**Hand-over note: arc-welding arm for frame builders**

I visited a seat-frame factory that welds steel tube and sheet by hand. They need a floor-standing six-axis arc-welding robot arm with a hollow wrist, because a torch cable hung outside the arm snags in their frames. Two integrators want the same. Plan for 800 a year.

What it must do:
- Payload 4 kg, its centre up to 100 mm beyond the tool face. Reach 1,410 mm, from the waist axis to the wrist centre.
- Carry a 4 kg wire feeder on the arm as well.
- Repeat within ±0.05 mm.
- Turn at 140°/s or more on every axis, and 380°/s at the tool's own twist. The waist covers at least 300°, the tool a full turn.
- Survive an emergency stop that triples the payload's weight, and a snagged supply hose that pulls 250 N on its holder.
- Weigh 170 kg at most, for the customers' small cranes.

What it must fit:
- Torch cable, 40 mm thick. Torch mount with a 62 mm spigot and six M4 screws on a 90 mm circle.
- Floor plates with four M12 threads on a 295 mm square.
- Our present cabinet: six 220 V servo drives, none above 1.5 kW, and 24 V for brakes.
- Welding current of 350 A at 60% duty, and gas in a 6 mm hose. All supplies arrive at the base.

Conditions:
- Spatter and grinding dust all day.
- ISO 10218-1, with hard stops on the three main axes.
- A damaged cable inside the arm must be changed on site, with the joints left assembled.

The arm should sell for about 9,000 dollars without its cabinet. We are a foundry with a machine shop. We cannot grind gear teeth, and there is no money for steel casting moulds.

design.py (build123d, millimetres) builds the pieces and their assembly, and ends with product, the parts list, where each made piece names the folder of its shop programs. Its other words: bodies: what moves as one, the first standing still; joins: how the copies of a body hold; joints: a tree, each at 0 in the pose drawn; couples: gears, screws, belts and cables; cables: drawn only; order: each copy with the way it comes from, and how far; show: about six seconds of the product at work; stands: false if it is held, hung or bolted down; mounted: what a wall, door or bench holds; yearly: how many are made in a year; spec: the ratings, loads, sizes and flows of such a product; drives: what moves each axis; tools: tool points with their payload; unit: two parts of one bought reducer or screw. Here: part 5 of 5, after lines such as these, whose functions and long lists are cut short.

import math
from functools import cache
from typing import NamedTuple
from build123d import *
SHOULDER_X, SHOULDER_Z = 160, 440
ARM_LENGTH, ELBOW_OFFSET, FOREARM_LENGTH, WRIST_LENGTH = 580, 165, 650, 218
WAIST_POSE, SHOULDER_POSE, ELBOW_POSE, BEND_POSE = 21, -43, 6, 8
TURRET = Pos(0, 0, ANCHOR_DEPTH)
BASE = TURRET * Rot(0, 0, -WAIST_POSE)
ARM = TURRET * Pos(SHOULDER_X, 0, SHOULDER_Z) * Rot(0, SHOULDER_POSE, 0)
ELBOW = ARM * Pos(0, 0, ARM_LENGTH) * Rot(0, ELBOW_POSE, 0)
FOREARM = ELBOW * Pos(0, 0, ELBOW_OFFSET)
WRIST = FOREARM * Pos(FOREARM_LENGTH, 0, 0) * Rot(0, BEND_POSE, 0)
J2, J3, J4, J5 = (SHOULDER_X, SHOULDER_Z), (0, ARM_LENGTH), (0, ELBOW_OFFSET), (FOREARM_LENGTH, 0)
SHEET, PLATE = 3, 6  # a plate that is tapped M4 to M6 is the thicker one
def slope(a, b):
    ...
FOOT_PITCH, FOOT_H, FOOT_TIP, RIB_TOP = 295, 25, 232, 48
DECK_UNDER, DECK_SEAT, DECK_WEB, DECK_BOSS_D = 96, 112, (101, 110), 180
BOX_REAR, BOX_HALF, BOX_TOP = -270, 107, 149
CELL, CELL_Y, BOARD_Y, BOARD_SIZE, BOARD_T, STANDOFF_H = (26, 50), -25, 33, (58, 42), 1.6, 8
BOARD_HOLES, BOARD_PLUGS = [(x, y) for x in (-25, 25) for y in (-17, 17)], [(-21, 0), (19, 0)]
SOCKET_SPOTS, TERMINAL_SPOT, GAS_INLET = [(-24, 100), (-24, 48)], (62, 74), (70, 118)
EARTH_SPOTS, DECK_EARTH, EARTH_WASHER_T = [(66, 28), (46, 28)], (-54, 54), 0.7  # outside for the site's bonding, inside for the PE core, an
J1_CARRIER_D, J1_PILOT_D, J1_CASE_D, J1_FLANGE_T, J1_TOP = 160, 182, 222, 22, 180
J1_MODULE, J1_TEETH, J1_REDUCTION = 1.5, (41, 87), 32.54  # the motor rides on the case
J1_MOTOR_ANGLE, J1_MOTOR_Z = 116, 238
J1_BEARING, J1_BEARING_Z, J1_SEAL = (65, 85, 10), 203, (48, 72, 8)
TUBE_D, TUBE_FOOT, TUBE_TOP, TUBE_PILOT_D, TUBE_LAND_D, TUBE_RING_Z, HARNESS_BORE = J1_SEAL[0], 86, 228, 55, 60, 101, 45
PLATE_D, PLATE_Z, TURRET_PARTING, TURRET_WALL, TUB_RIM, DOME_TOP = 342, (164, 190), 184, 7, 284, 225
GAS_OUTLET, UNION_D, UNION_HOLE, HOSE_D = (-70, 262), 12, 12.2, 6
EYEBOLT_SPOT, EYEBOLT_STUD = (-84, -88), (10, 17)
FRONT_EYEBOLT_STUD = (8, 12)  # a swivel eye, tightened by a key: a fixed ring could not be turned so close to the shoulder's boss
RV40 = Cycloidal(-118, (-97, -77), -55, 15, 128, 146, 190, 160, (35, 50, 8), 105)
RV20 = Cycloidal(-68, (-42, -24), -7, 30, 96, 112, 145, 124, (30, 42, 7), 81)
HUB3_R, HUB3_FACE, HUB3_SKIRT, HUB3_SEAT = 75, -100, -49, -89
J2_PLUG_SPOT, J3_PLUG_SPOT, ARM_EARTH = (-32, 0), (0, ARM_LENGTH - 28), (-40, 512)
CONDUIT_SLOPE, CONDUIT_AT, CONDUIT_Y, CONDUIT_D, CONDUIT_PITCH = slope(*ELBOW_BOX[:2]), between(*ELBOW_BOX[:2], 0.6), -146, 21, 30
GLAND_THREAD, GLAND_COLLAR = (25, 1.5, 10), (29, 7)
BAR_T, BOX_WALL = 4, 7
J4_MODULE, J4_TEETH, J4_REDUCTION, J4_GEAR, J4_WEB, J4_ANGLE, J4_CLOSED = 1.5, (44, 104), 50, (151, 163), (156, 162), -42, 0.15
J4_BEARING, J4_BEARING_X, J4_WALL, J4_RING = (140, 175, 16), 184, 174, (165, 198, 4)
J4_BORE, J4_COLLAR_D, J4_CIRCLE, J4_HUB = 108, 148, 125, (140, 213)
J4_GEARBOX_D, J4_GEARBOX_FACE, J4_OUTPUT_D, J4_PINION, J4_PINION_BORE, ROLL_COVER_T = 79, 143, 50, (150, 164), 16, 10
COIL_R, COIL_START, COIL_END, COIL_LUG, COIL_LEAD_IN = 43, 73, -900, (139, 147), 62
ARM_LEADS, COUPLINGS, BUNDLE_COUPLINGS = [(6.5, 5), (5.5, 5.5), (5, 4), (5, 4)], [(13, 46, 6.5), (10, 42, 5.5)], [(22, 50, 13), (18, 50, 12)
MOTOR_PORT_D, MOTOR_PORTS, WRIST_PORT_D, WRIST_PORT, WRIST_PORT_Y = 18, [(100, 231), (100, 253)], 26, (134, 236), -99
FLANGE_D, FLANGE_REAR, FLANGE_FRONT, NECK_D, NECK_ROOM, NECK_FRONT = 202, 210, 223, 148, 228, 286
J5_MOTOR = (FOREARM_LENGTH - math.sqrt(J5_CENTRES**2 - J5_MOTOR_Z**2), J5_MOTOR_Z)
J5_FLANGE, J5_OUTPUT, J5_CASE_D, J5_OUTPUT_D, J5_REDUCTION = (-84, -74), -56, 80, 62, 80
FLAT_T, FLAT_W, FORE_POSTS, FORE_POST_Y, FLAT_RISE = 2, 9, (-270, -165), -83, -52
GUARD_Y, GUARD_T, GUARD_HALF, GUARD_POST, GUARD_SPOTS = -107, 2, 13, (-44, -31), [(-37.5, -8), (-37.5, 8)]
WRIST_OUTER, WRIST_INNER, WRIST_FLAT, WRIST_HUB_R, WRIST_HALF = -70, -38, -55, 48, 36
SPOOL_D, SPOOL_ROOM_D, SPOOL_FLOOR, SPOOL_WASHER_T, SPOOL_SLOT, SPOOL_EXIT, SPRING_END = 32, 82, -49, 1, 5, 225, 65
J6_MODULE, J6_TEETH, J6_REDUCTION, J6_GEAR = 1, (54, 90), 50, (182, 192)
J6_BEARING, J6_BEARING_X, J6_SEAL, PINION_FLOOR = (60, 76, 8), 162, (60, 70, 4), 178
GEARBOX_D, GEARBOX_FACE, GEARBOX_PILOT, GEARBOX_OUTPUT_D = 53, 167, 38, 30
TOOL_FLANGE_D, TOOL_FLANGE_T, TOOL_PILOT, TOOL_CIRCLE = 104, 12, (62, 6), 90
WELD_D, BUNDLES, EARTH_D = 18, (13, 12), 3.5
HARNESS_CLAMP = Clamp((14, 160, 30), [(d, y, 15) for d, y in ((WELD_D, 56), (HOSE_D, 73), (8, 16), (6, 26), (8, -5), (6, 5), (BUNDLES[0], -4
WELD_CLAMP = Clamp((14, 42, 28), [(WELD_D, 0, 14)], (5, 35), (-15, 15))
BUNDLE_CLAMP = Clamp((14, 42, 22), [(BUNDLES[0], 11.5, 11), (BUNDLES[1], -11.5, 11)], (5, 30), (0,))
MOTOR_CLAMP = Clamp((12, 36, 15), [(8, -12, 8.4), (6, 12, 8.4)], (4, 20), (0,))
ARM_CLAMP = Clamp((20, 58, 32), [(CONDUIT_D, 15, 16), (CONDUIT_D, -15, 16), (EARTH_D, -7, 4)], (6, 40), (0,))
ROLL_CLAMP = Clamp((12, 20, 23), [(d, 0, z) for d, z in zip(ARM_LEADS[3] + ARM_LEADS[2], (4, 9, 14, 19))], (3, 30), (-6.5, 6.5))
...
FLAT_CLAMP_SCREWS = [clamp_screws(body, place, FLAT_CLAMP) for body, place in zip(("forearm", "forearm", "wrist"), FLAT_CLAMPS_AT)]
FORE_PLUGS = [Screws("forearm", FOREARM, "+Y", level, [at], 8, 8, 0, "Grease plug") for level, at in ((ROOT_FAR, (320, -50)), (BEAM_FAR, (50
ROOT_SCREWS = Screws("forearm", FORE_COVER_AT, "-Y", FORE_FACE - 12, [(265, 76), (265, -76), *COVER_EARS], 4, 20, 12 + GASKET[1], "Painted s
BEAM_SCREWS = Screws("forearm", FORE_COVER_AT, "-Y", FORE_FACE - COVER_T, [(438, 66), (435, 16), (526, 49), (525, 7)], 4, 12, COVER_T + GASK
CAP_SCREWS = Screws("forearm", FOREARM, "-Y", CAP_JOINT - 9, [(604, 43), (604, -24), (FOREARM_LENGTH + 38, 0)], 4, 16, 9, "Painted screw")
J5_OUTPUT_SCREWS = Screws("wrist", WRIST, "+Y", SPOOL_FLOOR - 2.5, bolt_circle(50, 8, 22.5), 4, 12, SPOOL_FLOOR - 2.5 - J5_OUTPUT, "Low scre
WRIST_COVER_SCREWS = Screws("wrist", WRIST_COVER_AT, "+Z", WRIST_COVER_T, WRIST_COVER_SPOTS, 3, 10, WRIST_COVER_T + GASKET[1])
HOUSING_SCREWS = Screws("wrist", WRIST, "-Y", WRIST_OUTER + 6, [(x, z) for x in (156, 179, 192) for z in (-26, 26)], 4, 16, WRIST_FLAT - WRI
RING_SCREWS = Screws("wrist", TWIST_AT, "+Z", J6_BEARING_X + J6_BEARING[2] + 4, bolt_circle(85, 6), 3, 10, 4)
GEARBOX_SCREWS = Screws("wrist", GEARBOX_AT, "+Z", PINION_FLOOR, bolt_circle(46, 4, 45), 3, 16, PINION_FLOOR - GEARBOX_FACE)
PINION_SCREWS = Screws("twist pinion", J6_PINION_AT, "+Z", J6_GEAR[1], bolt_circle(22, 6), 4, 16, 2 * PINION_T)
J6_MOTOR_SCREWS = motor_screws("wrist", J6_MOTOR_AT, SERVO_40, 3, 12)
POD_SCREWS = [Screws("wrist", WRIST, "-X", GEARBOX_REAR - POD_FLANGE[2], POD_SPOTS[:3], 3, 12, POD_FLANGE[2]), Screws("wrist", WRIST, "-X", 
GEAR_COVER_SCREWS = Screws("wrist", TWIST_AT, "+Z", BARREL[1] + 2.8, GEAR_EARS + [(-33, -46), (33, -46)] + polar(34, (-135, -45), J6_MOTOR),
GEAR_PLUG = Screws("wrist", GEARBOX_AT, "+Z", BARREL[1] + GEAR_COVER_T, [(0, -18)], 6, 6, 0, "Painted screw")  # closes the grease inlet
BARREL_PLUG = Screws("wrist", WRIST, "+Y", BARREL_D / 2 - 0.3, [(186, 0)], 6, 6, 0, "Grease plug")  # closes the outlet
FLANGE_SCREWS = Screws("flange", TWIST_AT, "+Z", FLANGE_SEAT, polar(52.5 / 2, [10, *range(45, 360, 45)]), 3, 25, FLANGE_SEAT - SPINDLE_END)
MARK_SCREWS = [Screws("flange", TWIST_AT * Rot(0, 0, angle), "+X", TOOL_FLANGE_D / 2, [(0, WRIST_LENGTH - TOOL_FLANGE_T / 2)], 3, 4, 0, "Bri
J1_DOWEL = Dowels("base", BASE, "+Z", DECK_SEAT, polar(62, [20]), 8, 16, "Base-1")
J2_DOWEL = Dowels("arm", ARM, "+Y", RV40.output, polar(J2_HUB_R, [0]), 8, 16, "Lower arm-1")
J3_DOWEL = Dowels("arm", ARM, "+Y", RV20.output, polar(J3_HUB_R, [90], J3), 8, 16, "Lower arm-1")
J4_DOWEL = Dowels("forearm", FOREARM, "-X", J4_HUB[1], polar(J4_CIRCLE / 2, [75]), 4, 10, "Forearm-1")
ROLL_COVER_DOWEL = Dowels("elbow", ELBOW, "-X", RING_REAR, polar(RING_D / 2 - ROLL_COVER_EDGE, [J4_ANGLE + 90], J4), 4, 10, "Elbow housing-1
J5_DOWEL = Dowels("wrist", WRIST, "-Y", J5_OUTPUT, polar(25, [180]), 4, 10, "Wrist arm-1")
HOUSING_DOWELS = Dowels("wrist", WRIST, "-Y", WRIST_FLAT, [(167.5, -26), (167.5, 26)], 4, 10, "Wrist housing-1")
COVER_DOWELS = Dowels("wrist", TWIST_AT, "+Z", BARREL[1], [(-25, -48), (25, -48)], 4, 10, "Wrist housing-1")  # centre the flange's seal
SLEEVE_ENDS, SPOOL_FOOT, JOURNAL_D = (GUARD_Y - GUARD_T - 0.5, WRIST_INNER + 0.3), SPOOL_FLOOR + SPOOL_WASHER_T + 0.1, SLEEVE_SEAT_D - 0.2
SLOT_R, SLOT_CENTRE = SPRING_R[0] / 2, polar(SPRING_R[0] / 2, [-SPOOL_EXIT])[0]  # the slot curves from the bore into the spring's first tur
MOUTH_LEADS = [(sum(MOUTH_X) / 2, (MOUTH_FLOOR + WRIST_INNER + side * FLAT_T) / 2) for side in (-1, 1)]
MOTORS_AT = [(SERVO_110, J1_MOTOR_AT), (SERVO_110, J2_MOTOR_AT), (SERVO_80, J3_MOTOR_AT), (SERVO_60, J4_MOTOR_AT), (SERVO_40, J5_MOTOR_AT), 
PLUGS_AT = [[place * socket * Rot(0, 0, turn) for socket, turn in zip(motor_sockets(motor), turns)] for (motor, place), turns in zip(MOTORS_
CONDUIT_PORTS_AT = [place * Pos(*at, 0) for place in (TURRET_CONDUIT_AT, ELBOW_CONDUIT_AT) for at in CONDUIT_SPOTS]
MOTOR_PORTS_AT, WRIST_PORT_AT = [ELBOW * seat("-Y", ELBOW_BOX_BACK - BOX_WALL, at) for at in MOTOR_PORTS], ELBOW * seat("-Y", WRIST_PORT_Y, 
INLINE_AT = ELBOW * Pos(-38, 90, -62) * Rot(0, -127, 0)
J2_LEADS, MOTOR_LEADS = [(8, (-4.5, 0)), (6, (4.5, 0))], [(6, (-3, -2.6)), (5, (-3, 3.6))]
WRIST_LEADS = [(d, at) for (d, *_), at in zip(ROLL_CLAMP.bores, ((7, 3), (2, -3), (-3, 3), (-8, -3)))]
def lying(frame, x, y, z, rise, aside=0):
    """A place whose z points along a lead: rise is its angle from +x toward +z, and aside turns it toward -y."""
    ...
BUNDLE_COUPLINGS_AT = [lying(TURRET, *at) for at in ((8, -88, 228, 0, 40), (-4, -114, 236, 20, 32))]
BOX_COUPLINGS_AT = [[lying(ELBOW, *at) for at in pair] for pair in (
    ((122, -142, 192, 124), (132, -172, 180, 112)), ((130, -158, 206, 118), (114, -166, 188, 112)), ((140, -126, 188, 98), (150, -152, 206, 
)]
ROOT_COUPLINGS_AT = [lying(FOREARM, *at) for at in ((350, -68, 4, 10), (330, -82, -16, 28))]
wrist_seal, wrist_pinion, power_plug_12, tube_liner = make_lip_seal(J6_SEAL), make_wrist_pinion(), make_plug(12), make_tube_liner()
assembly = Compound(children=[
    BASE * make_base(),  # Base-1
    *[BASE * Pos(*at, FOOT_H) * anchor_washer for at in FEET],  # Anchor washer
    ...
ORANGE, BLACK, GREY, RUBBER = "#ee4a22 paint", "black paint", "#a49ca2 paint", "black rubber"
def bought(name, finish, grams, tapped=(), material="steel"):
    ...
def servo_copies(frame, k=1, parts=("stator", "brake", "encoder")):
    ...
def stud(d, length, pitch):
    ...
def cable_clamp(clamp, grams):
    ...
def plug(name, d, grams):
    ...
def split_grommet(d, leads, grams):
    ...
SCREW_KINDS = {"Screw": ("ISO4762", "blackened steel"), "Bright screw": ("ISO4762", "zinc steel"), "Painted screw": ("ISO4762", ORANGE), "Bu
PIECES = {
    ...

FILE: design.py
    **{f"{name} seal": bought("lip seal {} x {} x {} NBR".format(*size), RUBBER, grams, (), "rubber NBR") for name, size, grams in (("Tube", J1_SEAL, 20), ("Shoulder", RV40.seal, 12), ("Elbow", RV20.seal, 8), ("Wrist", J6_SEAL, 6))},
    **{f"{name} O-ring": bought(f"O-ring {d - 2 * GROOVE[0]:.0f} x {CORD} NBR", RUBBER, 3, (), "rubber NBR") for name, d in (("Tube", TUBE_LAND_D), ("Waist", J1_PILOT_D), ("Shoulder", RV40.pilot_d), ("Elbow", RV20.pilot_d))},
    "Heavy connector": bought("heavy-duty connector size 16B, 32 pins and PE, 500 V 16 A, bulkhead housing with two levers", "grey paint", 280, (), "aluminium"),
    "Signal connector": bought("heavy-duty connector size 10B, 42 pins and PE, 250 V 10 A, bulkhead housing with two levers", "grey paint", 220, (), "aluminium"),
    "Lithium cell": bought("lithium cell ER26500 3.6 V, primary", "blue plastic", 55),
    "Cell holder": bought("holder for one C cell, with solder lugs", "black plastic", 9, (), "PP"),
    "Saddle": bought("pipe saddle 26 mm", "blackened steel", 18),
    "Buffer": bought("polyurethane buffer 26 x 19 with M6 stud", "#f7b521 plastic", 18, stud(6, 9, 1), "TPU"),
    "Eyebolt": bought("lifting eyebolt DIN 580 M10, 230 kg", "zinc steel", 110, stud(*EYEBOLT_STUD, 1.5)),
    "Eyebolt M8": bought("swivel lifting eyebolt M8 with captive screw, 300 kg", "zinc steel", 100, stud(*FRONT_EYEBOLT_STUD, 1.25)),
    "Gas union": bought(f"bulkhead push-in union for {HOSE_D} mm gas hose, M{UNION_D} x 1", "black plastic", 14, stud(UNION_D, PLATE + 10, 1), "brass"),
    "Union nut": bought(f"lock nut M{UNION_D} x 1", "brass", 2.7, [{"male": False, "d": UNION_D, "pitch": 1, "from": [0, 0, 0], "to": [0, 0, 4]}], "brass"),
    "Conduit gland": bought(f"low conduit gland M25 x 1.5 with claw ring, for corrugated conduit {CONDUIT_D}", "black plastic", 5, stud(GLAND_THREAD[0], GLAND_THREAD[2], GLAND_THREAD[1]), "PA6"),
    **{f"{name} grommet": split_grommet(*facts) for name, *facts in (("Shoulder", J2_PORT_D, J2_LEADS, 12), ("Motor", MOTOR_PORT_D, MOTOR_LEADS, 3), ("Roll", WRIST_PORT_D, WRIST_LEADS, 6))},
    "Wrist grommet": bought(f"split sealing insert for two flat cables {FLAT_W} x {FLAT_T}", RUBBER, 1.5, (), "rubber EPDM"),
    **{f"{name} clamp": cable_clamp(*facts) for name, *facts in (
        ("Harness", HARNESS_CLAMP, 45), ("Welding", WELD_CLAMP, 10), ("Bundle", BUNDLE_CLAMP, 8), ("Motor", MOTOR_CLAMP, 5), ("Arm", ARM_CLAMP, 20), ("Roll", ROLL_CLAMP, 4), ("Flat", FLAT_CLAMP, 1.2),
    )},
    "Bundle coupling": bought("push-pull cable coupling, shell 22, keyed, 24 poles and PE, 400 V 8 A, a mated pair", "black plastic", 40, (), "PA6"),
    "Encoder bundle coupling": bought("push-pull cable coupling, shell 18, keyed, 24 poles, shielded, a mated pair", "black plastic", 28, (), "PA6"),
    "Power coupling": bought("push-pull cable coupling, keyed, 5 poles and PE, 400 V 8 A, a mated pair", "black plastic", 10, (), "PA6"),
    "Signal coupling": bought("push-pull cable coupling, keyed, 6 poles, shielded, a mated pair", "black plastic", 6, (), "PA6"),
    "In-line connector": bought("in-line connector, 9 pins, moulded on the encoder lead", "black plastic", 14, (), "PA6"),
    "Earth washer": bought("toothed lock washer DIN 6797 A 6.4", "zinc steel", 0.3),
    **{f"Washer M{d}": {"bought": f"ISO7089 M{d}", "finish": ORANGE} for d in WASHERS},
    "Standoff": {"bought": f"STANDOFF M3x{STANDOFF_H}"},
    "Plug M17": plug("angled power plug M17 x 1, 6 poles and PE, 630 V 14 A", 17, 45),
    "Encoder plug M12": plug("angled signal plug M12 x 1, A-coded, 8 poles, shielded", 12, 14),
    "Power plug M12": plug("angled power plug M12 x 1, M-coded, 5 poles and PE, 630 V 8 A", 12, 16),
    "Plug M8": plug("angled signal plug M8 x 1, 6 poles, shielded", 8, 6),
    **{pins.piece: {"bought": f"ISO2338 {pins.d}x{pins.length}"} for pins in Dowels.sets},

    **{s.piece: {"bought": f"{SCREW_KINDS[s.piece.rsplit(' M')[0]][0]} M{s.d}x{s.length}", "finish": SCREW_KINDS[s.piece.rsplit(" M")[0]][1]} for s in Screws.sets},
}


def each(piece, *numbers):
    return [f"{piece}-{k}" for k in numbers]


def ones(*pieces):
    return [f"{piece}-1" for piece in pieces]


def motor_plugs(axis):
    return [f"Plug M17-{axis}", f"Encoder plug M12-{axis}"] if axis < 5 else [f"Power plug M12-{axis - 4}", f"Plug M8-{axis - 4}"]


BOX_COUPLINGS, ROOT_COUPLINGS = each("Power coupling", 1, 2, 3, 4) + each("Signal coupling", 1, 2, 3, 4), ["Power coupling-5", "Signal coupling-5"]
BODIES = {
    "base": ones("Base"),
    "turret": ones("Turret", "Waist reducer case", "Waist O-ring", "Centre bearing outer ring", "Tube seal", "Hood", "Side cover", "Shoulder grommet", "Terminal plate", "Hose bracket", "Shoulder reducer case", "Shoulder O-ring", "Shoulder seal", "Welding clamp", "Bundle clamp", "Stop blade")
    + ones("Bundle coupling", "Encoder bundle coupling") + servo_copies(110, 1) + servo_copies(110, 2) + motor_plugs(1) + motor_plugs(2) + each("Motor clamp", 1, 2) + each("Conduit gland", 1, 2) + each("Eyebolt", 1, 2) + ["Eyebolt M8-1", "Saddle-1", "Gas union-2", "Union nut-2", "Welding terminal body-2", "Welding terminal stud-2"],
    "waist input": ones("Centre gear", "Waist reducer input", "Centre bearing inner ring"),
    "waist rotor": ones("Servo 110 rotor", "Waist pinion"),
    "shoulder rotor": ["Servo 110 rotor-2", "Shoulder reducer input-1"],
    "arm": ones("Lower arm", "Shoulder reducer carrier", "Elbow reducer carrier", "Stop block", "Arm clamp") + each("Saddle plate", 1, 2) + each("Buffer", 1, 2, 3) + each("Saddle", 2, 3) + ["Earth washer-4"],
    "elbow": ones("Elbow housing", "Elbow reducer case", "Elbow O-ring", "Elbow seal", "Elbow cover", "Conduit bar", "In-line connector", "Roll cover", "Coil cover", "Roll gearbox case", "Roll bearing outer ring", "Roll ring", "Torch tube", "Roll clamp", "Roll grommet")
    + servo_copies(80) + servo_copies(60) + motor_plugs(3) + motor_plugs(4) + each("Conduit gland", 3, 4) + each("Motor grommet", 1, 2) + BOX_COUPLINGS + ["Saddle-4"],
    "elbow rotor": ones("Servo 80 rotor", "Elbow reducer input"),
    "roll rotor": ones("Servo 60 rotor", "Roll gearbox input"),
    "roll pinion": ones("Roll gearbox output", "Roll pinion"),
    "forearm": ones("Forearm", "Roll hub", "Roll gear", "Roll bearing inner ring", "Forearm gasket", "Forearm cover", "Cap gasket", "Tip cap", "Bend motor plate", "Bend belt", "Bend circular spline", "Belt guard", "Cable sleeve")
    + servo_copies(40, 1) + motor_plugs(5) + each("Flat clamp", 1, 2) + ROOT_COUPLINGS + ["Roll clamp-2"],
    "bend rotor": ones("Servo 40 rotor", "Bend motor pulley"),
    "bend input": ones("Bend wave generator", "Bend pulley"),
    "wrist": ones("Wrist arm", "Bend flexspline", "Spool washer", "Wrist grommet", "Wrist gasket", "Wrist cover", "Wrist housing", "Motor pod", "Twist gearbox case", "Twist bearing outer ring", "Bearing ring", "Gear cover") + each("Wrist seal", 1, 2) + servo_copies(40, 2) + motor_plugs(6) + ["Flat clamp-3"],
    "twist rotor": ["Servo 40 rotor-2", "Twist gearbox input-1"],
    "twist pinion": ones("Twist gearbox output") + each("Wrist pinion", 1, 2),
    "flange": ones("Tool flange", "Spindle", "Ring gear", "Twist bearing inner ring"),
}
for fasteners in Screws.sets + Dowels.sets:
    BODIES[fasteners.body] += fasteners.names + getattr(fasteners, "washers", [])


def hinge(name, on, moves, place, level, limits=None, pose=0):
    """A joint about the z of a place; limits count from the robot's zero."""
    joint = {"name": name, "type": "hinge", "on": on, "moves": moves, "at": (place * Pos(0, 0, level)).position, "axis": place.z_axis.direction}
    return {**joint, "range": [limit - pose for limit in limits]} if limits else joint


def put(copies, place, way="+Z", travel=60, **more):
    return {"put": [copies] if isinstance(copies, str) else copies, "from": (place * seat(way)).z_axis.direction, "travel": travel, **more}


def first(*copies):
    return {"put": list(copies)}


def drive(*sets):
    return [put(copies, s.places[0], "+Z", s.length + 2) for s in sets for copies in (getattr(s, "washers", []), s.names) if copies]


def glands(*numbers):
    return [put(f"Conduit gland-{k}", CONDUIT_PORTS_AT[k - 1], "+Z", 12) for k in numbers]


def earthed(k):
    return [put(f"Earth washer-{k}", EARTH_SCREWS[k - 1].places[0], "+Z", 10), *drive(EARTH_SCREWS[k - 1])]


def clamped(copy, screws):
    return [put(copy, screws.places[0], "+Z", 15), *drive(screws)]


def group(name, *steps):
    return {"group": name, "steps": list(steps)}


def plugged(axis):
    return [put(copy, place, "+Z", 12) for copy, place in zip(motor_plugs(axis), PLUGS_AT[axis - 1])]


def union_fitted(k):
    return [put(f"Gas union-{k}", UNIONS_AT[k - 1], "+Z", 20), put(f"Union nut-{k}", UNIONS_AT[k - 1], "-Z", 14)]


def whole_servo(frame, k=1):
    return servo_copies(frame, k, ("stator", "brake", "encoder", "rotor"))


def reducer(name, *parts):
    return ones(*(f"{name} {part}" for part in parts))


CYCLOIDAL, STRAIN_WAVE, GEARBOX = ("case", "carrier", "input"), ("circular spline", "flexspline", "wave generator"), ("case", "output", "input")
# The leads are pulled in before each cover closes, and the gearing is greased last; the steps name solid pieces only
ORDER = [
    group(
        "connector panel", first("Connector panel-1"), put(ones("Heavy connector", "Signal connector"), BASE, "-X"), *drive(*SOCKET_SCREWS), put(ones("Welding terminal body", "Welding terminal stud"), BASE, "-X"), *drive(TERMINAL_SCREWS[0]),
        *earthed(1), *earthed(2), *union_fitted(1),
    ),
    group("battery", first("Battery cover-1"), put(each("Standoff", 1, 2, 3, 4), BASE, "+Z", 12), put("Battery board-1", BASE, "-Z", 20), *drive(BOARD_SCREWS), put("Cell holder-1", BASE, "-Z", 30), *drive(HOLDER_SCREWS), put("Lithium cell-1", BASE, "-Z", 30)),
    # The waist reducer's input sleeve is supplied as a separate part, and stands on the press's anvil while the centre bearing goes on. The bearing covers the gear's screws, so these go in first.
    group("centre gear", first("Waist reducer input-1"), put("Centre gear-1", TURRET), *drive(GEAR_SCREWS), put(reducer("Centre bearing", "inner ring", "outer ring"), TURRET, "+Z", 20)),
    group("waist reducer", first(*reducer("Waist reducer", "case", "carrier")), {"put": ["Waist O-ring-1"], "in_place": "opened"}),
    group("turret", first("Turret-1"), put("Tube seal-1", TURRET, "-Z", 80), put("@centre gear", TURRET, "-Z", 70), put("@waist reducer", TURRET, "-Z", 70), *drive(J1_CASE, J1_POINTER)),
    group("cable tube", first("Cable tube-1"), {"put": ["Tube O-ring-1"], "in_place": "opened"}),
    group(
        "pedestal", first("Base-1"), *drive(J1_DOWEL, J1_DRAIN, J1_MARK, J1_SIGHT), *earthed(3), put("Harness clamp-1", BASE, "-X", 100), put(HARNESS_SCREWS.names, BASE, "+Z", 110),
        put("@connector panel", BASE, "-X"), *drive(PANEL_SCREWS), put("@battery", BASE), *drive(HATCH_SCREWS), put("@turret", BASE, "+Z", 80), *drive(J1_OUTPUT), put("@cable tube", BASE, "-Z", 240), *drive(TUBE_SCREWS),
        # The liners go on once the tube has passed the reducer and the seal; a draw bolt through the tube pulls both home.
        *(put(f"Tube liner-{k}", place, "+Z", 15) for k, place in enumerate(LINERS_AT, 1)),
    ),
    group("waist motor", first(*whole_servo(110, 1)), put("Waist pinion-1", J1_MOTOR_AT), *drive(J1_SET_SCREW), *plugged(1), *clamped("Motor clamp-1", MOTOR_CLAMP_SCREWS[0])),
    group("shoulder reducer", first(*reducer("Shoulder reducer", *CYCLOIDAL)), {"put": ["Shoulder O-ring-1"], "in_place": "opened"}),
    group("terminal", first("Terminal plate-1"), put(["Welding terminal body-2", "Welding terminal stud-2"], TURRET, "-X"), *drive(TERMINAL_SCREWS[1])),
    group("side cover", first("Side cover-1"), *union_fitted(2), put("Hose bracket-1", TURRET, "-Y", 20), *drive(BRACKET_SCREWS)),
    group("elbow reducer", first(*reducer("Elbow reducer", *CYCLOIDAL)), {"put": ["Elbow O-ring-1"], "in_place": "opened"}),
    group(
        "elbow", first("Elbow housing-1"), *glands(3, 4), *drive(NECK_PLUG, NECK_SCREW, J4_BEARING_PLUG, J4_GEAR_PLUG), put("Elbow seal-1", ELBOW, "+Y", 30), put("@elbow reducer", ELBOW, "-Y", 60), *drive(J3_CASE),
        put(whole_servo(80), ELBOW, "+Y"), put(J3_MOTOR_SCREWS.names, ELBOW, "+Y", 140), *drive(J3_DRAW_BOLT), *plugged(3),
    ),
    group(
        "roll drive", first("Roll cover-1"), put(reducer("Roll gearbox", *GEARBOX), ELBOW, "+X", 20), *drive(J4_GEARBOX_SCREWS), put("Roll pinion-1", ELBOW, "+X", 20), *drive(J4_PINION_SCREWS),
        put(whole_servo(60), ELBOW, "-X", 40), *drive(J4_MOTOR_SCREWS), *plugged(4),
    ),
    group("roll hub", first("Roll hub-1"), put(reducer("Roll bearing", "inner ring", "outer ring"), ELBOW, "-X", 65), put("Roll gear-1", ELBOW, "-X", 50)),
    group("bend motor", first(*whole_servo(40, 1)), put("Bend motor plate-1", J5_MOTOR_AT), *drive(J5_MOTOR_SCREWS), put("Bend motor pulley-1", J5_MOTOR_AT), *drive(J5_SET_SCREW), *plugged(5)),
    group("wrist arm", first("Wrist arm-1"), put(J5_DOWEL.names, WRIST, "-Y", 30)),
    group("lower arm", first("Lower arm-1"), put(J2_DOWEL.names + J3_DOWEL.names, ARM, "+Y", 40), *drive(ARM_PLUGS), *earthed(4), put("Arm clamp-1", ARM, "+Z", 60), put(ARM_CLAMP_SCREWS.names, ARM, "-Y", 80)),
    group("spindle", first("Spindle-1"), put(reducer("Twist bearing", "inner ring", "outer ring"), WRIST, "+X", 40)),
    group("gear cover", first("Gear cover-1"), put("Wrist seal-1", WRIST, "-X", 10), *drive(GEAR_PLUG)),
    group(
        "wrist head", first("Wrist housing-1"), *drive(HOUSING_DOWELS, COVER_DOWELS, BARREL_PLUG), put("Wrist seal-2", WRIST, "+X"), put("@spindle", WRIST, "+X"), put("Bearing ring-1", WRIST, "+X"), *drive(RING_SCREWS), put(reducer("Twist gearbox", *GEARBOX), WRIST, "-X", 90), *drive(GEARBOX_SCREWS),
        put("Ring gear-1", WRIST, "+X"), put("Wrist pinion-1", WRIST, "+X"), put("Wrist pinion-2", WRIST, "+X"), *drive(PINION_SCREWS), put("@gear cover", WRIST, "+X", 20), *drive(GEAR_COVER_SCREWS), put("Tool flange-1", WRIST, "+X", 30), *drive(FLANGE_SCREWS, *MARK_SCREWS),
        put(whole_servo(40, 2), WRIST, "-X"), *drive(J6_MOTOR_SCREWS), *plugged(6), put("Motor pod-1", WRIST, "-X", 120), *drive(*POD_SCREWS), put("Wrist grommet-1", WRIST, "+Z", 10),
    ),
    group(
        "forearm", first("Forearm-1"), *drive(J4_DOWEL, FORE_MARK_SCREWS, *FORE_PLUGS), *clamped("Roll clamp-2", ROLL_CLAMP_SCREWS[1]),
        put(reducer("Bend", *STRAIN_WAVE), FOREARM, "+Y"), *drive(J5_FIXED), put("Bend pulley-1", FOREARM, "-Y", 40), *drive(J5_PULLEY), put("@bend motor", FOREARM, "-Y", 160), *drive(J5_PLATE_SCREWS), {"put": ["Bend belt-1"], "in_place": "threaded"},
        put("Belt guard-1", FOREARM, "-Y", 20), *drive(GUARD_SCREWS), put("@wrist arm", WRIST, "+Y"), *drive(J5_OUTPUT_SCREWS), put("Spool washer-1", WRIST, "+Y", 20), put("Cable sleeve-1", WRIST, "+Y", 80),
        # The flat J6 leads come with the wrist head. Their couplings go through the open sleeve, and then the leads are coiled, clamped and covered.
        put("@wrist head", WRIST, "+Y"), *drive(HOUSING_SCREWS), *clamped("Flat clamp-3", FLAT_CLAMP_SCREWS[2]),
        *clamped("Flat clamp-2", FLAT_CLAMP_SCREWS[1]), *clamped("Flat clamp-1", FLAT_CLAMP_SCREWS[0]), put(ROOT_COUPLINGS, FOREARM, "-Y"),
        put("Wrist gasket-1", WRIST, "+Z", 100), put("Wrist cover-1", WRIST, "+Z", 100), *drive(WRIST_COVER_SCREWS),
        put("Cap gasket-1", FOREARM, "-Y", 30), put("Tip cap-1", FOREARM, "-Y", 40), *drive(CAP_SCREWS), put("Forearm gasket-1", FOREARM, "-Y", 10), put("Forearm cover-1", FOREARM, "-Y", 20), *drive(ROOT_SCREWS, BEAM_SCREWS),
    ),
    group(
        "upper arm", first("@elbow"), put("@roll hub", ELBOW, "+X", 75), put("Roll ring-1", ELBOW, "+X", 20), *drive(J4_RING_SCREWS),
        put("@forearm", ELBOW, "+X", 40), put(J4_OUTPUT.names, ELBOW, "-X", 120), put("Roll grommet-1", WRIST_PORT_AT, "+Z", 12), *clamped("Roll clamp-1", ROLL_CLAMP_SCREWS[0]),
        *drive(ROLL_COVER_DOWEL), put("@roll drive", ELBOW, "-X", 60), put(ROLL_COVER_SCREWS.names, ELBOW, "-X", 150), put("Coil cover-1", ELBOW, "-X", 20), *drive(COIL_COVER_SCREWS), put("Torch tube-1", ELBOW, "-X", 195), *drive(TORCH_SCREWS),
    ),
    first("@pedestal"), *glands(1, 2), put("Shoulder grommet-1", J2_PORT_AT, "+Z", 12), *drive(J1_PLUG), put("Stop blade-1", TURRET, "+Z", 170), *drive(BLADE_SCREWS),
    *clamped("Welding clamp-1", WELD_CLAMP_SCREWS), *clamped("Bundle clamp-1", BUNDLE_CLAMP_SCREWS), put("Bundle coupling-1", TURRET, "-Y", 100), put("Encoder bundle coupling-1", TURRET, "-Y", 100),
    put("@waist motor", TURRET, "+Z", 110), *drive(J1_MOTOR_SCREWS), put(each("Eyebolt", 1, 2) + ["Eyebolt M8-1"], TURRET, "+Z", 20), put("Hood-1", TURRET, "+Z", 130), *drive(HOOD_SCREWS),
    put("@terminal", TURRET, "-X", 40), *drive(TAIL_SCREWS), put("@side cover", TURRET, "-Y", 20), *drive(SIDE_SCREWS), put("Saddle-1", SADDLES_AT[0], "+Z", 10), *drive(SADDLE_SCREWS[0]),
    put("Shoulder seal-1", TURRET, "+Y", 30), put("@shoulder reducer", TURRET, "-Y", 90), *drive(J2_CASE), put(whole_servo(110, 2), TURRET, "+Y", 70), *drive(J2_MOTOR_SCREWS, J2_DRAW_BOLT, BOSS_PLUG), *plugged(2), *clamped("Motor clamp-2", MOTOR_CLAMP_SCREWS[1]),
    put("@lower arm", ARM, "-Y", 40), *drive(J2_OUTPUT, J2_PLUG), put(each("Buffer", 1, 2), ARM, "+X", 15), put("Buffer-3", ARM, "-X", 15), put("Stop block-1", STOP_AT, "+Z", 20), put(STOP_SCREWS.names, STOP_AT, "+Z", 45),
    put(each("Saddle plate", 1, 2), ARM, "-Y", 10), put(each("Saddle", 2, 3), ARM, "-Y", 10), *drive(*SADDLE_SCREWS[1:3]),
    put("@upper arm", ELBOW, "+Y", 140), *drive(J3_OUTPUT, J3_PLUG),
    put(each("Motor grommet", 1, 2), ELBOW, "-Y", 12), put(BOX_COUPLINGS[:4], ELBOW, "-Y", 60), put(BOX_COUPLINGS[4:], ELBOW, "-Y", 40),
    put("Elbow cover-1", ELBOW, "-Y", 20), *drive(ELBOW_SCREWS), put("Conduit bar-1", ELBOW, "-Y", 10), *drive(BAR_SCREWS), put("In-line connector-1", ELBOW, "+Y", 90), put("Saddle-4", ELBOW, "-Y", 10), *drive(SADDLE_SCREWS[3]),
    # on site
    *({"put": [name], "path": [[0, 0, lift], (BASE * Pos(*at)).position - BASE.position]} for names, lift in ((each("Anchor washer", 1, 2, 3, 4), 30), (ANCHORS.names, 50)) for name, at in zip(names, FEET)),
]

PANEL_INSIDE = PANEL_FACE + 18


def via(body, frame, point, heading):
    return [body, (frame * Pos(point)).position, (frame * Pos(heading)).position - frame.position]


def on(body, frame, *points):
    return [(body, (frame * Pos(point)).position) for point in points]


def conduit(side):
    """One of the two conduits that take the arm's harness from the turret's side box through the lower arm to the elbow box.
    It is clamped in the tunnel. Its bows leave it 594 or more below the clamp and 367 above, where the longest ways (J2 at 30, J3 at -45) take 582 and 358."""
    u, inside, mouth = side * CONDUIT_PITCH / 2, -GLAND_THREAD[2], GLAND_COLLAR[1]
    middle = [
        *on("turret", TURRET_CONDUIT_AT, (0, 0, mouth)), *on("turret", TURRET, (92, -154, 338), (125, -216, 419)),
        *on("arm", ARM, (-2, -222, 52), (24, -175, 131), (12, -142, 210), (-5, -162, 304)), *on("arm", ARM_CLAMP_AT, (0, 0, ARM_CLAMP.bores[0][2])),
    ]
    lower = straight("turret", TURRET_CONDUIT_AT, (u, 0, inside), (u, 0, mouth))
    for (_, before), (body, point), (_, after) in zip(middle, middle[1:], middle[2:]):
        heading = (point - before).normalized() + (after - point).normalized()
        lower.append([body, point + AXES["Y"].cross(heading).normalized() * side * (CONDUIT_D / 2 + 1), heading])
    clamp, gland = through_clamp("arm", ARM_CLAMP_AT, ARM_CLAMP, side > 0), straight("elbow", ELBOW_CONDUIT_AT, (-u, 0, mouth), (-u, 0, inside))
    return hanging(CONDUIT_D, lower + clamp, passing("elbow", ELBOW, *ELBOW_BOWS[side > 0]), gland, finish="black plastic")


def lead(d, *stretches, finish=RUBBER, bend=3.5):
    """A cable along straight runs, its corners rounded to bend diameters."""
    corners = [corner for stretch in stretches for corner in stretch]
    runs = [(b[1] - a[1]).normalized() for a, b in zip(corners, corners[1:])]
    through = [[*corners[0], runs[0]][:3]]
    for (body, point, *heading), before, after in zip(corners[1:], runs, runs[1:]):
        half, radius = math.radians(before.get_angle(after)) / 2, bend * d
        if heading or half < 0.02:
            through.append([body, point, heading[0] if heading else before + after])
        else:
            apex = point + (after - before).normalized() * radius * (1 / math.cos(half) - 1)
            through += [[body, point - before * radius * math.tan(half), before], *[[body, apex, before + after]] * (half > 0.2), [body, point + after * radius * math.tan(half), after]]
    return {"d": d, "finish": finish, "through": through + [[*corners[-1], runs[-1]][:3]]}


def hanging(d, *stretches, finish=RUBBER):
    """A cable through points that have their headings; from each stretch to the next it swings in two arcs of equal legs."""
    through = list(stretches[0])
    for stretch in stretches[1:]:
        (before, a, u), (after, b, v) = through[-1], stretch[0]
        u, v, chord = u.normalized(), v.normalized(), b - a
        along = chord.dot(u + v)
        leg = chord.dot(chord) / (along + math.sqrt(along**2 + 2 * (1 - u.dot(v)) * chord.dot(chord)))
        corners = a + u * leg, b - v * leg
        middle, apexes = (corners[0] + corners[1]) / 2, []
        for body, start, corner, end in ((before, a, corners[0], middle), (after, middle, corners[1], b)):
            centre = (start + end) / 2
            apexes.append([body, centre + (corner - centre) * (end - start).length / ((end - start).length + 2 * leg), end - start])
        through += [apexes[0], [after, middle, corners[1] - corners[0]], apexes[1], *stretch]
    return {"d": d, "finish": finish, "through": through}


def straight(body, place, *points):
    """A run from the first point to the last."""
    return [via(body, place, point, Vector(points[-1]) - Vector(points[0])) for point in points]


def passing(body, frame, *at):
    return [via(body, lying(frame, *at), (0, 0, 0), (0, 0, 1))]


def into_plug(body, axis, k, length=3):
    d = MOTORS_AT[axis - 1][0].plugs[k]
    return straight(body, PLUGS_AT[axis - 1][k], (1.3 * d + length, 0, 1.2 * d), (1.3 * d, 0, 1.2 * d))


def through_clamp(body, place, clamp, k, way=1):
    return straight(body, place, *((end * way * clamp.size[0] / 2, *clamp.bores[k][1:]) for end in (-1, 1)))


def through_grommet(body, place, at, way=-1):
    return straight(body, place, *[(*at, -BOX_WALL - 2), (*at, 2)][::way])


def coupling_halves(body, place, coupling):
    """The ends of the two leads that a coupling joins."""
    return straight(body, place, (0, 0, -coupling[1] / 2), (0, 0, 0)), straight(body, place, (0, 0, 0), (0, 0, coupling[1] / 2))


# Where each line of the harness lies in the cable tube, in the order of its clamp, and the lowest point of its loop under the deck
HARNESS_SPOTS = [(-10, -1.3), (-10, -15), (-4, 14.5), (-13, 12), (13, 8), (5.5, 15.5), (13.5, -5), (2, -13)]
HARNESS_LOOPS = [(-82, 22, 26, -4, 16), (-54, 30, 6, 24, -16), (-22, 96, 14, 18, -20), (-18, 54, 16, 12, 28), (-18, 0, 28, 24, -12), (-22, 10, 10, 14), (-40, -30, 32, -4, -21), (-40, -36, 46, -6)]

def up_the_waist(n):
    """The nth line through the harness clamp, in a loop under the deck, and up the cable tube."""
    tube = [via(body, TURRET, (*HARNESS_SPOTS[n], z), (0, 0, 1)) for body, z in (("base", DECK_UNDER - 6), ("turret", TUBE_TOP + 2))]
    return through_clamp("base", HARNESS_CLAMP_AT, HARNESS_CLAMP, n), passing("base", BASE, *HARNESS_LOOPS[n]), tube


def from_socket(n):
    """A power lead (n even) or an encoder lead, from its heavy connector."""
    y, z = HARNESS_CLAMP.bores[n][1] - 18 * (n in (3, 5)), SOCKET_SPOTS[n % 2][1]
    return straight("base", BASE, (PANEL_INSIDE, min(y, 12), z), (PANEL_INSIDE + 1, min(y, 12), z)), *up_the_waist(n)


def waist_lead(k):
    return hanging(MOTOR_CLAMP.bores[k][0], *from_socket(2 + k), into_plug("turret", 1, k, 26))


def shoulder_lead(k):
    d, at = J2_LEADS[k]
    inside = hanging(d, *from_socket(4 + k), passing("turret", TURRET, *SHOULDER_WAYS[k]), through_grommet("turret", J2_PORT_AT, at, 1))
    beside_motor = on("turret", TURRET, *((94, 56 + 11 * k, z) for z in (SHOULDER_Z - 66, SHOULDER_Z + 75)))
    return lead(d, inside["through"], on("turret", J2_PORT_AT, (*at, 34 + 11 * k)), beside_motor, [into_plug("turret", 2, k, 65 - 5 * k)[0][:2]], into_plug("turret", 2, k)[1:])


def bundle(k):
    """The power (k = 0) or the signals of J3 to J6: from the base over an arch under the hood and through the coupling in the side box to the conduit."""
    plug, socket = coupling_halves("turret", BUNDLE_COUPLINGS_AT[k], BUNDLE_COUPLINGS[k])
    gland = straight("turret", TURRET_CONDUIT_AT, *((*CONDUIT_SPOTS[1 - k], z) for z in (-GLAND_THREAD[2] - 1, -GLAND_THREAD[2])))
    return hanging(BUNDLES[k], *from_socket(6 + k), passing("turret", TURRET, *BUNDLE_ARCHES[k]), through_clamp("turret", BUNDLE_CLAMP_AT, BUNDLE_CLAMP, k), plug + socket[1:], gland)


def box_coupling(axis, k):
    return coupling_halves("elbow", BOX_COUPLINGS_AT[axis - 3][k], COUPLINGS[k])


def from_conduit(axis, k):
    """From the end of a conduit (0: power, 1: signals) to an axis's coupling in the elbow box."""
    u, v = CONDUIT_SPOTS[k][0] + 3.5 * (1 if axis > 4 else -1), 3.5 * (1 if axis % 2 else -1)
    return hanging(ARM_LEADS[axis - 3][k], straight("elbow", ELBOW_CONDUIT_AT, (u, v, 1 - GLAND_THREAD[2]), (u, v, -GLAND_THREAD[2])), box_coupling(axis, k)[0])


def elbow_lead(axis, k, *corners):
    """Of J3 or J4: from its coupling out of the box's back, and behind the roll cover to its motor."""
    d, at = ARM_LEADS[axis - 3][k], MOTOR_LEADS[k][1]
    inside = hanging(d, box_coupling(axis, k)[1], through_grommet("elbow", MOTOR_PORTS_AT[axis - 3], at))
    return lead(d, inside["through"], on("elbow", MOTOR_PORTS_AT[axis - 3], (*at, ELBOW_TURNS[axis - 3][k])), *corners, [into_plug("elbow", axis, k, 52 - 4 * k if axis == 3 else 40)[0][:2]], into_plug("elbow", axis, k)[1:])


def through_j4(axis, k):
    """A wrist lead from its coupling through the grommet and the elbow's clamp, round the coil, and through the forearm's clamp and flange."""
    n, sweep = 2 * (6 - axis) + k, COIL_END - COIL_START
    rear, front, steps = COIL_LUG[0] - ROLL_CLAMP.bores[n][2], J4_HUB[1] - ROLL_CLAMP.bores[n][2], 22
    rise = (front - rear) / math.radians(-sweep) / COIL_R
    coil = [via("elbow" if step < steps / 2 else "forearm", COIL_IN * Pos(0, 0, -COIL_R) * Rot(sweep * step / steps, 0, 0), (rear + (front - rear) * step / steps, 0, COIL_R), (rise, 1, 0)) for step in range(steps)]
    flange = [via("forearm", FOREARM, (NECK_ROOM, *polar(COIL_R, [FLANGE_ANGLES[n]])[0]), (1, 0, 0))]
    return (
        box_coupling(axis, k)[1], through_grommet("elbow", WRIST_PORT_AT, WRIST_LEADS[n][1]), through_clamp("elbow", ROLL_CLAMPS_AT[0], ROLL_CLAMP, n), coil,
        through_clamp("forearm", ROLL_CLAMPS_AT[1], ROLL_CLAMP, n), flange,
    )


def bend_lead(k):
    return hanging(ARM_LEADS[2][k], *through_j4(5, k), into_plug("forearm", 5, k))


def twist_leads(k):
    """Round as far as the coupling in the forearm's root. Flat from there: along the beam, over the belt guard, through the sleeve, round the clock spring, and through the grommet into the pod."""
    plug, socket = coupling_halves("forearm", ROOT_COUPLINGS_AT[k], COUPLINGS[k])
    apart, under, over, level = (k - 0.5) * FLAT_T, FORE_POST_Y - FLAT_CLAMP.bores[k][2], GUARD_Y - GUARD_T - (k + 0.8) * FLAT_T, (SPOOL_FOOT + WRIST_INNER) / 2
    beam = lead(FLAT_T, through_clamp("forearm", FLAT_CLAMPS_AT[0], FLAT_CLAMP, k)[:1], on("forearm", BELT_RUN, (FLAT_RISE - 12 - apart, under, 0), (FLAT_RISE - apart, over, 0), (apart, over, 0), (apart, level - 12, 0)), bend=3.2)
    slot = [via("forearm", SLEEVE_AT * Pos(*SLOT_CENTRE) * Rot(0, 0, turn - SPOOL_EXIT), (SLOT_R + apart, 0, level), (0, 1, 0)) for turn in (270, 315)]
    turns, steps = 720 + SPOOL_EXIT + slope(J5_MOTOR, J5) + BEND_POSE - SPRING_END, 20
    radii = [SPRING_R[0] + apart + (SPRING_R[1] - SPRING_R[0]) * step / steps for step in range(steps + 1)]
    spring = [via("forearm" if step < steps / 2 else "wrist", SLEEVE_AT * Rot(0, 0, turns * step / steps - SPOOL_EXIT), (r, 0, level), ((radii[-1] - radii[0]) / math.radians(turns) * (0 < step < steps), r, 0)) for step, r in enumerate(radii)]
    channel = [via("wrist", SPRING_OUT, (42, level, apart), (1, 0, 0))]
    x, y = MOUTH_LEADS[k]
    pod = lead(FLAT_T, on("wrist", WRIST, (x, y, 6 - WRIST_HALF), (x, y, -47 + apart), (x, -12 + 5 * k, -47 + apart)), [into_plug("wrist", 6, k, 12 + k)[0][:2]], into_plug("wrist", 6, k)[1:])
    return (
        hanging(ARM_LEADS[3][k], *through_j4(6, k), passing("forearm", FOREARM, *ROOT_WAYS[k]), plug),
        hanging(FLAT_T, socket, beam["through"], slot + spring + channel, through_clamp("wrist", FLAT_CLAMPS_AT[2], FLAT_CLAMP, k), pod["through"]),
    )


def cell_lead(side):
    x, y = BOARD_PLUGS[0]
    cell = on("base", CELL_AT, (0, 28 * side, 6), (0, 28 * side, 36))
    return lead(1.5, cell, on("base", BOARD_AT, (x, y + 1.25 * side, 28), (x, y + 1.25 * side, BOARD_T)), finish="red plastic" if side > 0 else "black plastic")


def arm_earth():
    """The lower arm's earth: a core of the power bundle. It leaves the conduit in a heat-shrunk breakout beside the clamp, which grips them both."""
    power = conduit(1)["through"][1:8]
    screw = lead(EARTH_D, through_clamp("arm", ARM_CLAMP_AT, ARM_CLAMP, 2), on("arm", ARM, (-5, -138, 420), (-44, HUB3_FACE - 3, 462), (ARM_EARTH[0], HUB3_FACE - 3, ARM_EARTH[1] - 5)))
    return hanging(EARTH_D, bundle(0)["through"] + power, passing("arm", ARM, 3, -152, 356, 92, -8), screw["through"], finish="green plastic")


# Points that the leads pass, with their headings
WELD_ARCH, HOSE_WAY, BUNDLE_ARCHES = (-67, -15, 362, 180, 15), (-42, -52, 266, 182, 57), [(-25, -38, 390, 184, 20), (-32, -32, 358, 170, 17)]
SHOULDER_WAYS, ROOT_WAYS = [(48, -4, 258, -8, 4), (58, 6, 256, -12, 16)], [(268, -50, 16, -26, 27), (268, -54, -4, -68, 33)]
FLANGE_ANGLES, ELBOW_TURNS = (146, 134, 112, 100), [(-32, -34), (-36, -38)]
ELBOW_BOWS = [(14, -208, -42, 76, -6), (42, -220, -48, 74, -2)]

CABLES = [
    # welding current, from the base's terminal over an arch under the hood to the turret's
    hanging(
        WELD_D, straight("base", TERMINALS_AT[0], (0, 0, -26), (0, 0, -27)), *up_the_waist(0), [via("turret", TURRET, (*HARNESS_SPOTS[0], WELD_ARCH[2] - 59), (0, 0, 1))], passing("turret", TURRET, *WELD_ARCH),
        through_clamp("turret", WELD_CLAMP_AT, WELD_CLAMP, 0), straight("turret", TERMINALS_AT[1], (0, 0, -27), (0, 0, -26)),
    ),
    # shielding gas, from the base's union to the turret's
    hanging(
        HOSE_D, straight("base", UNIONS_AT[0], (0, 0, -PLATE - 10), (0, 0, -PLATE - 12)), *up_the_waist(1), passing("turret", TURRET, *HOSE_WAY),
        straight("turret", UNIONS_AT[1], (0, 0, -PLATE - 12), (0, 0, -PLATE - 10)), finish="blue plastic",
    ),
    # J1 and J2: power with brake, encoder with battery
    waist_lead(0), waist_lead(1), shoulder_lead(0), shoulder_lead(1),
    # J3 to J6 in two bundles as far as the conduits, and from these to the couplings in the elbow box
    bundle(0), bundle(1), conduit(-1), conduit(1),
    *(from_conduit(axis, k) for axis in (3, 4, 5, 6) for k in (0, 1)),
    # J3
    elbow_lead(3, 0, on("elbow", ELBOW, (97, -74, 150), (80, 2, 100), (72, 31, 82), (52, 43, 60), (-60.4, 44, 60))),
    elbow_lead(3, 1, on("elbow", ELBOW, (82, -58, 136), (70, -4, 108), (62, 34, 90), (62, 54, 52), (54, 42, -50)), on("elbow", INLINE_AT, (0, 0, -22), (0, 0, 64)), on("elbow", ELBOW, (-88, 56, -50))),
    # J4
    elbow_lead(4, 0, on("elbow", ELBOW, (96, -54, 146), (97, -26, 122), (95, 12, 118))),
    elbow_lead(4, 1, on("elbow", ELBOW, (91, -34, 154), (90, -20, 126), (86, 2, 114))),
    # J5 and J6
    bend_lead(0), bend_lead(1), *twist_leads(0), *twist_leads(1),
    # encoder battery, and protective earth
    cell_lead(-1), cell_lead(1),
    lead(4, on("base", BOARD_AT, (*BOARD_PLUGS[1], BOARD_T), (*BOARD_PLUGS[1], 36)), on("base", BASE, (-228, 36, 92), (-234, 24, 38), (PANEL_INSIDE, 4, 38))),
    lead(EARTH_D, on("base", BASE, (PANEL_INSIDE, 14, SOCKET_SPOTS[0][1] + 10), (-244, 20, SOCKET_SPOTS[0][1] + 10), (-245, 40, 80), (-245, *EARTH_SPOTS[1]), (BOX_REAR + EARTH_WASHER_T + 6, *EARTH_SPOTS[1])), finish="green plastic"),
    lead(EARTH_D, on("base", EARTH_SCREWS[1].places[0], (0, 0, 6), (0, 0, 40)), on("base", BASE, (-180, 84, 40), (-90, 84, 66), (*DECK_EARTH, 70)), on("base", EARTH_SCREWS[2].places[0], (0, 0, 6)), finish="green plastic"),
    arm_earth(),
]

product = {
    "name": "Six-axis hollow-wrist welding robot, 4 kg, 1410 mm",
    "yearly": 800,
    "pieces": PIECES,
    "bodies": BODIES,
    # Seals, standoffs and the bearing's bore are drawn at their nominal size, and are tight by their maker's tolerance
    # The flat joints of the grease chambers take liquid gasket, and each draw bolt has a bonded seal under its head; these are not drawn
    "joins": [
        *([f"Standoff-{k}", "Battery cover-1", "press"] for k in (1, 2, 3, 4)),
        *([name, "Cable tube-1", "snap"] for name in each("Tube liner", 1, 2)), ["Roll gear-1", "Roll hub-1", "press"], ["Ring gear-1", "Spindle-1", "press"],
        ["Tube seal-1", "Turret-1", "press"], ["Shoulder seal-1", "Turret-1", "press"], ["Elbow seal-1", "Elbow housing-1", "press"], ["Wrist seal-1", "Gear cover-1", "press"], ["Wrist seal-2", "Wrist housing-1", "press"],
        ["Centre bearing inner ring-1", "Centre gear-1", "press"], ["Lithium cell-1", "Cell holder-1", "snap"], ["Cap gasket-1", "Forearm-1", "glue"],
        ["Shoulder grommet-1", "Turret-1", "snap"], *([name, "Elbow housing-1", "snap"] for name in ("Motor grommet-1", "Motor grommet-2", "Roll grommet-1")),
        *([name, pins.host, "press"] for pins in Dowels.sets for name in pins.names),
    ],
    "joints": [
        hinge("waist", "base", "turret", TURRET, PLATE_Z[0], (-170, 170), WAIST_POSE),
        hinge("waist input", "turret", "waist input", TURRET, J1_BEARING_Z),
        hinge("waist rotor", "turret", "waist rotor", J1_PINION_AT, J1_MOTOR_Z),
        hinge("shoulder", "turret", "arm", J2_AT, RV40.flange[0], (-90, 155), SHOULDER_POSE),
        hinge("shoulder rotor", "turret", "shoulder rotor", J2_AT, RV40.motor),
        hinge("elbow", "arm", "elbow", J3_AT, RV20.flange[0], (-80, 80), ELBOW_POSE),
        hinge("elbow rotor", "elbow", "elbow rotor", J3_AT, RV20.motor),
        hinge("roll", "elbow", "forearm", ROLL_AT, J4_BEARING_X, (-150, 150)),
        hinge("roll pinion", "elbow", "roll pinion", J4_GEARBOX_AT, J4_GEARBOX_FACE),
        hinge("roll rotor", "elbow", "roll rotor", J4_MOTOR_AT, 0),
        hinge("bend", "forearm", "wrist", BEND_AT, J5_FLANGE[1], (-105, 130), BEND_POSE),
        hinge("bend input", "forearm", "bend input", BEND_AT, J5_FLANGE[0]),
        hinge("bend rotor", "forearm", "bend rotor", J5_MOTOR_AT, 0),
        hinge("twist", "wrist", "flange", TWIST_AT, J6_BEARING_X, (-220, 220)),
        hinge("twist pinion", "wrist", "twist pinion", GEARBOX_AT, GEARBOX_FACE),
        hinge("twist rotor", "wrist", "twist rotor", J6_MOTOR_AT, 0),
    ],
    "couples": [
        {"follows": "waist input", "drive": "waist", "ratio": -J1_REDUCTION, "between": ones("Waist reducer input", "Waist reducer carrier"), "unit": True},
        {"follows": "waist rotor", "drive": "waist input", "ratio": -J1_TEETH[1] / J1_TEETH[0], "between": ones("Waist pinion", "Centre gear")},
        {"follows": "shoulder rotor", "drive": "shoulder", "ratio": RV40.ratio, "between": ones("Shoulder reducer input", "Shoulder reducer carrier"), "unit": True},
        {"follows": "elbow rotor", "drive": "elbow", "ratio": -RV20.ratio, "between": ones("Elbow reducer input", "Elbow reducer carrier"), "unit": True},
        {"follows": "roll pinion", "drive": "roll", "ratio": -J4_TEETH[1] / J4_TEETH[0], "between": ones("Roll pinion", "Roll gear")},
        {"follows": "roll rotor", "drive": "roll pinion", "ratio": -J4_REDUCTION, "between": ones("Roll gearbox input", "Roll gearbox output"), "unit": True},
        {"follows": "bend input", "drive": "bend", "ratio": -J5_REDUCTION, "between": ones("Bend wave generator", "Bend flexspline"), "unit": True},
        {"follows": "bend rotor", "drive": "bend input", "between": ones("Bend motor pulley", "Bend pulley"), "belt": "Bend belt-1"},
        {"follows": "twist pinion", "drive": "twist", "ratio": -J6_TEETH[1] / J6_TEETH[0], "between": ones("Wrist pinion", "Ring gear")},
        {"follows": "twist rotor", "drive": "twist pinion", "ratio": -J6_REDUCTION, "between": ones("Twist gearbox input", "Twist gearbox output"), "unit": True},
    ],
    # Motor torque x ratio x 0.65 to 0.8, or the reducer's own rating where that is lower. J1 and J2 reach their speeds at 2980 and 2800 of their motors' 3000 rpm, J3 at 4000 and J4 to J6 at up to 5900, above their rated 3000
    "drives": [
        {"joint": "waist", "by": ["Servo 110 stator-1", "Servo 110 rotor-1"], "rated": 275, "peak": 830, "speed": 259, "brake": True},
        {"joint": "shoulder", "by": ["Servo 110 stator-2", "Servo 110 rotor-2"], "rated": 410, "peak": 1030, "speed": 160, "brake": True},
        {"joint": "elbow", "by": ["Servo 80 stator-1", "Servo 80 rotor-1"], "rated": 155, "peak": 410, "speed": 296, "brake": True},
        {"joint": "roll", "by": ["Servo 60 stator-1", "Servo 60 rotor-1"], "rated": 48, "peak": 100, "speed": 294, "brake": True},
        {"joint": "bend", "by": ["Servo 40 stator-1", "Servo 40 rotor-1"], "rated": 27, "peak": 56, "speed": 294, "brake": True},
        {"joint": "twist", "by": ["Servo 40 stator-2", "Servo 40 rotor-2"], "rated": 11.5, "peak": 30, "speed": 427, "brake": True},
    ],
    "tools": [{"on": "Tool flange-1", "at": (TWIST_AT * Pos(0, 0, WRIST_LENGTH)).position, "payload_kg": 4}],
    # The cabinet (380 V three-phase, left out) feeds the two heavy connectors and the welding terminal.
    # Power connector: six servo drives, 220 V three-phase; J1 and J2 6 A (18 A peak, 1.5 mm2), J3 4 A (12 A, 1 mm2), J4 2.8 A (8.4 A, 0.75 mm2),
    #   J5 and J6 1.1 A (3.3 A, 0.3 mm2); each motor's power lead also carries its brake pair, 24 V 0.3 to 0.8 A from the cabinet's brake relays.
    #   Each drive trips on its motor's overload, by current and time.
    # Signal connector: six shielded encoder leads, 5 V 0.2 A and a data pair each from their drive, with 3.6 V 0.3 mA from the battery board.
    # Power and encoder plugs differ in size at every motor, coupling and heavy connector, and the couplings are keyed by axis; the peaks last under a second.
    # Welding terminal: 350 A at 60% duty from the welding supply, 95 mm2, insulated from the castings. Shielding gas: a 6 mm hose, to 6 bar.
    # Earth: the power connector's PE goes to the panel's inner screw and on to the base's; a core of each power lead earths that motor and the link
    #   it is bolted to, and a core that branches from the power conduit at its clamp the lower arm.
    # The stop buttons, fence and enabling switch act on the cabinet's two-channel safety relay: it cuts the drives' supply, and the brakes close.
    # Leads that run together are drawn as one bundle, simplified. The waist's harness is robot cable for 360 degrees a metre, and is laid at J1's zero:
    # each line has 520 or more between the clamp under the hatch and its first grip on the turret, where 170 degrees need 472.
    # The harness comes made up, in lengths that part at couplings, and one end of each passes every bore on its way: base to side box, side box to elbow box
    # (in the conduits), elbow box to motor or forearm, and forearm to J6.
    "cables": CABLES,
    "order": ORDER,
    "stands": False,
    "mounted": ["Base-1", *ANCHORS.names],
    "show": [
        {"move": {"waist": -55, "shoulder": 50, "elbow": 10, "roll": 30, "bend": 55, "twist": -110}, "seconds": 1.6},
        {"move": {"waist": -35, "shoulder": 72, "elbow": 0, "roll": 15, "bend": 42, "twist": -90}, "seconds": 0.8},
        {"move": {"waist": 35, "shoulder": 72, "elbow": 0, "roll": -25, "bend": 42, "twist": 130}, "seconds": 2.2, "steady": True},
        {"move": {"waist": 20, "shoulder": 40, "elbow": -25, "roll": -90, "bend": -45, "twist": 60}, "seconds": 1},
        {"move": {"waist": 0, "shoulder": 0, "elbow": 0, "roll": 0, "bend": 0, "twist": 0}, "seconds": 1},
    ],
    "spec": {
        "grams": 150000, "mates": [["Tool flange-1", f"PCD {TOOL_CIRCLE}"], ["Base-1", f"holes {FOOT_PITCH}"]],
        # The payload at three times its weight in an emergency stop, and a snagged torch hose.
        "loads": [{"on": "Tool flange-1", "newtons": 120, "way": [0, 0, -1]}, {"on": "Hose bracket-1", "newtons": 250, "way": [0, 0, -1]}],
    },
}
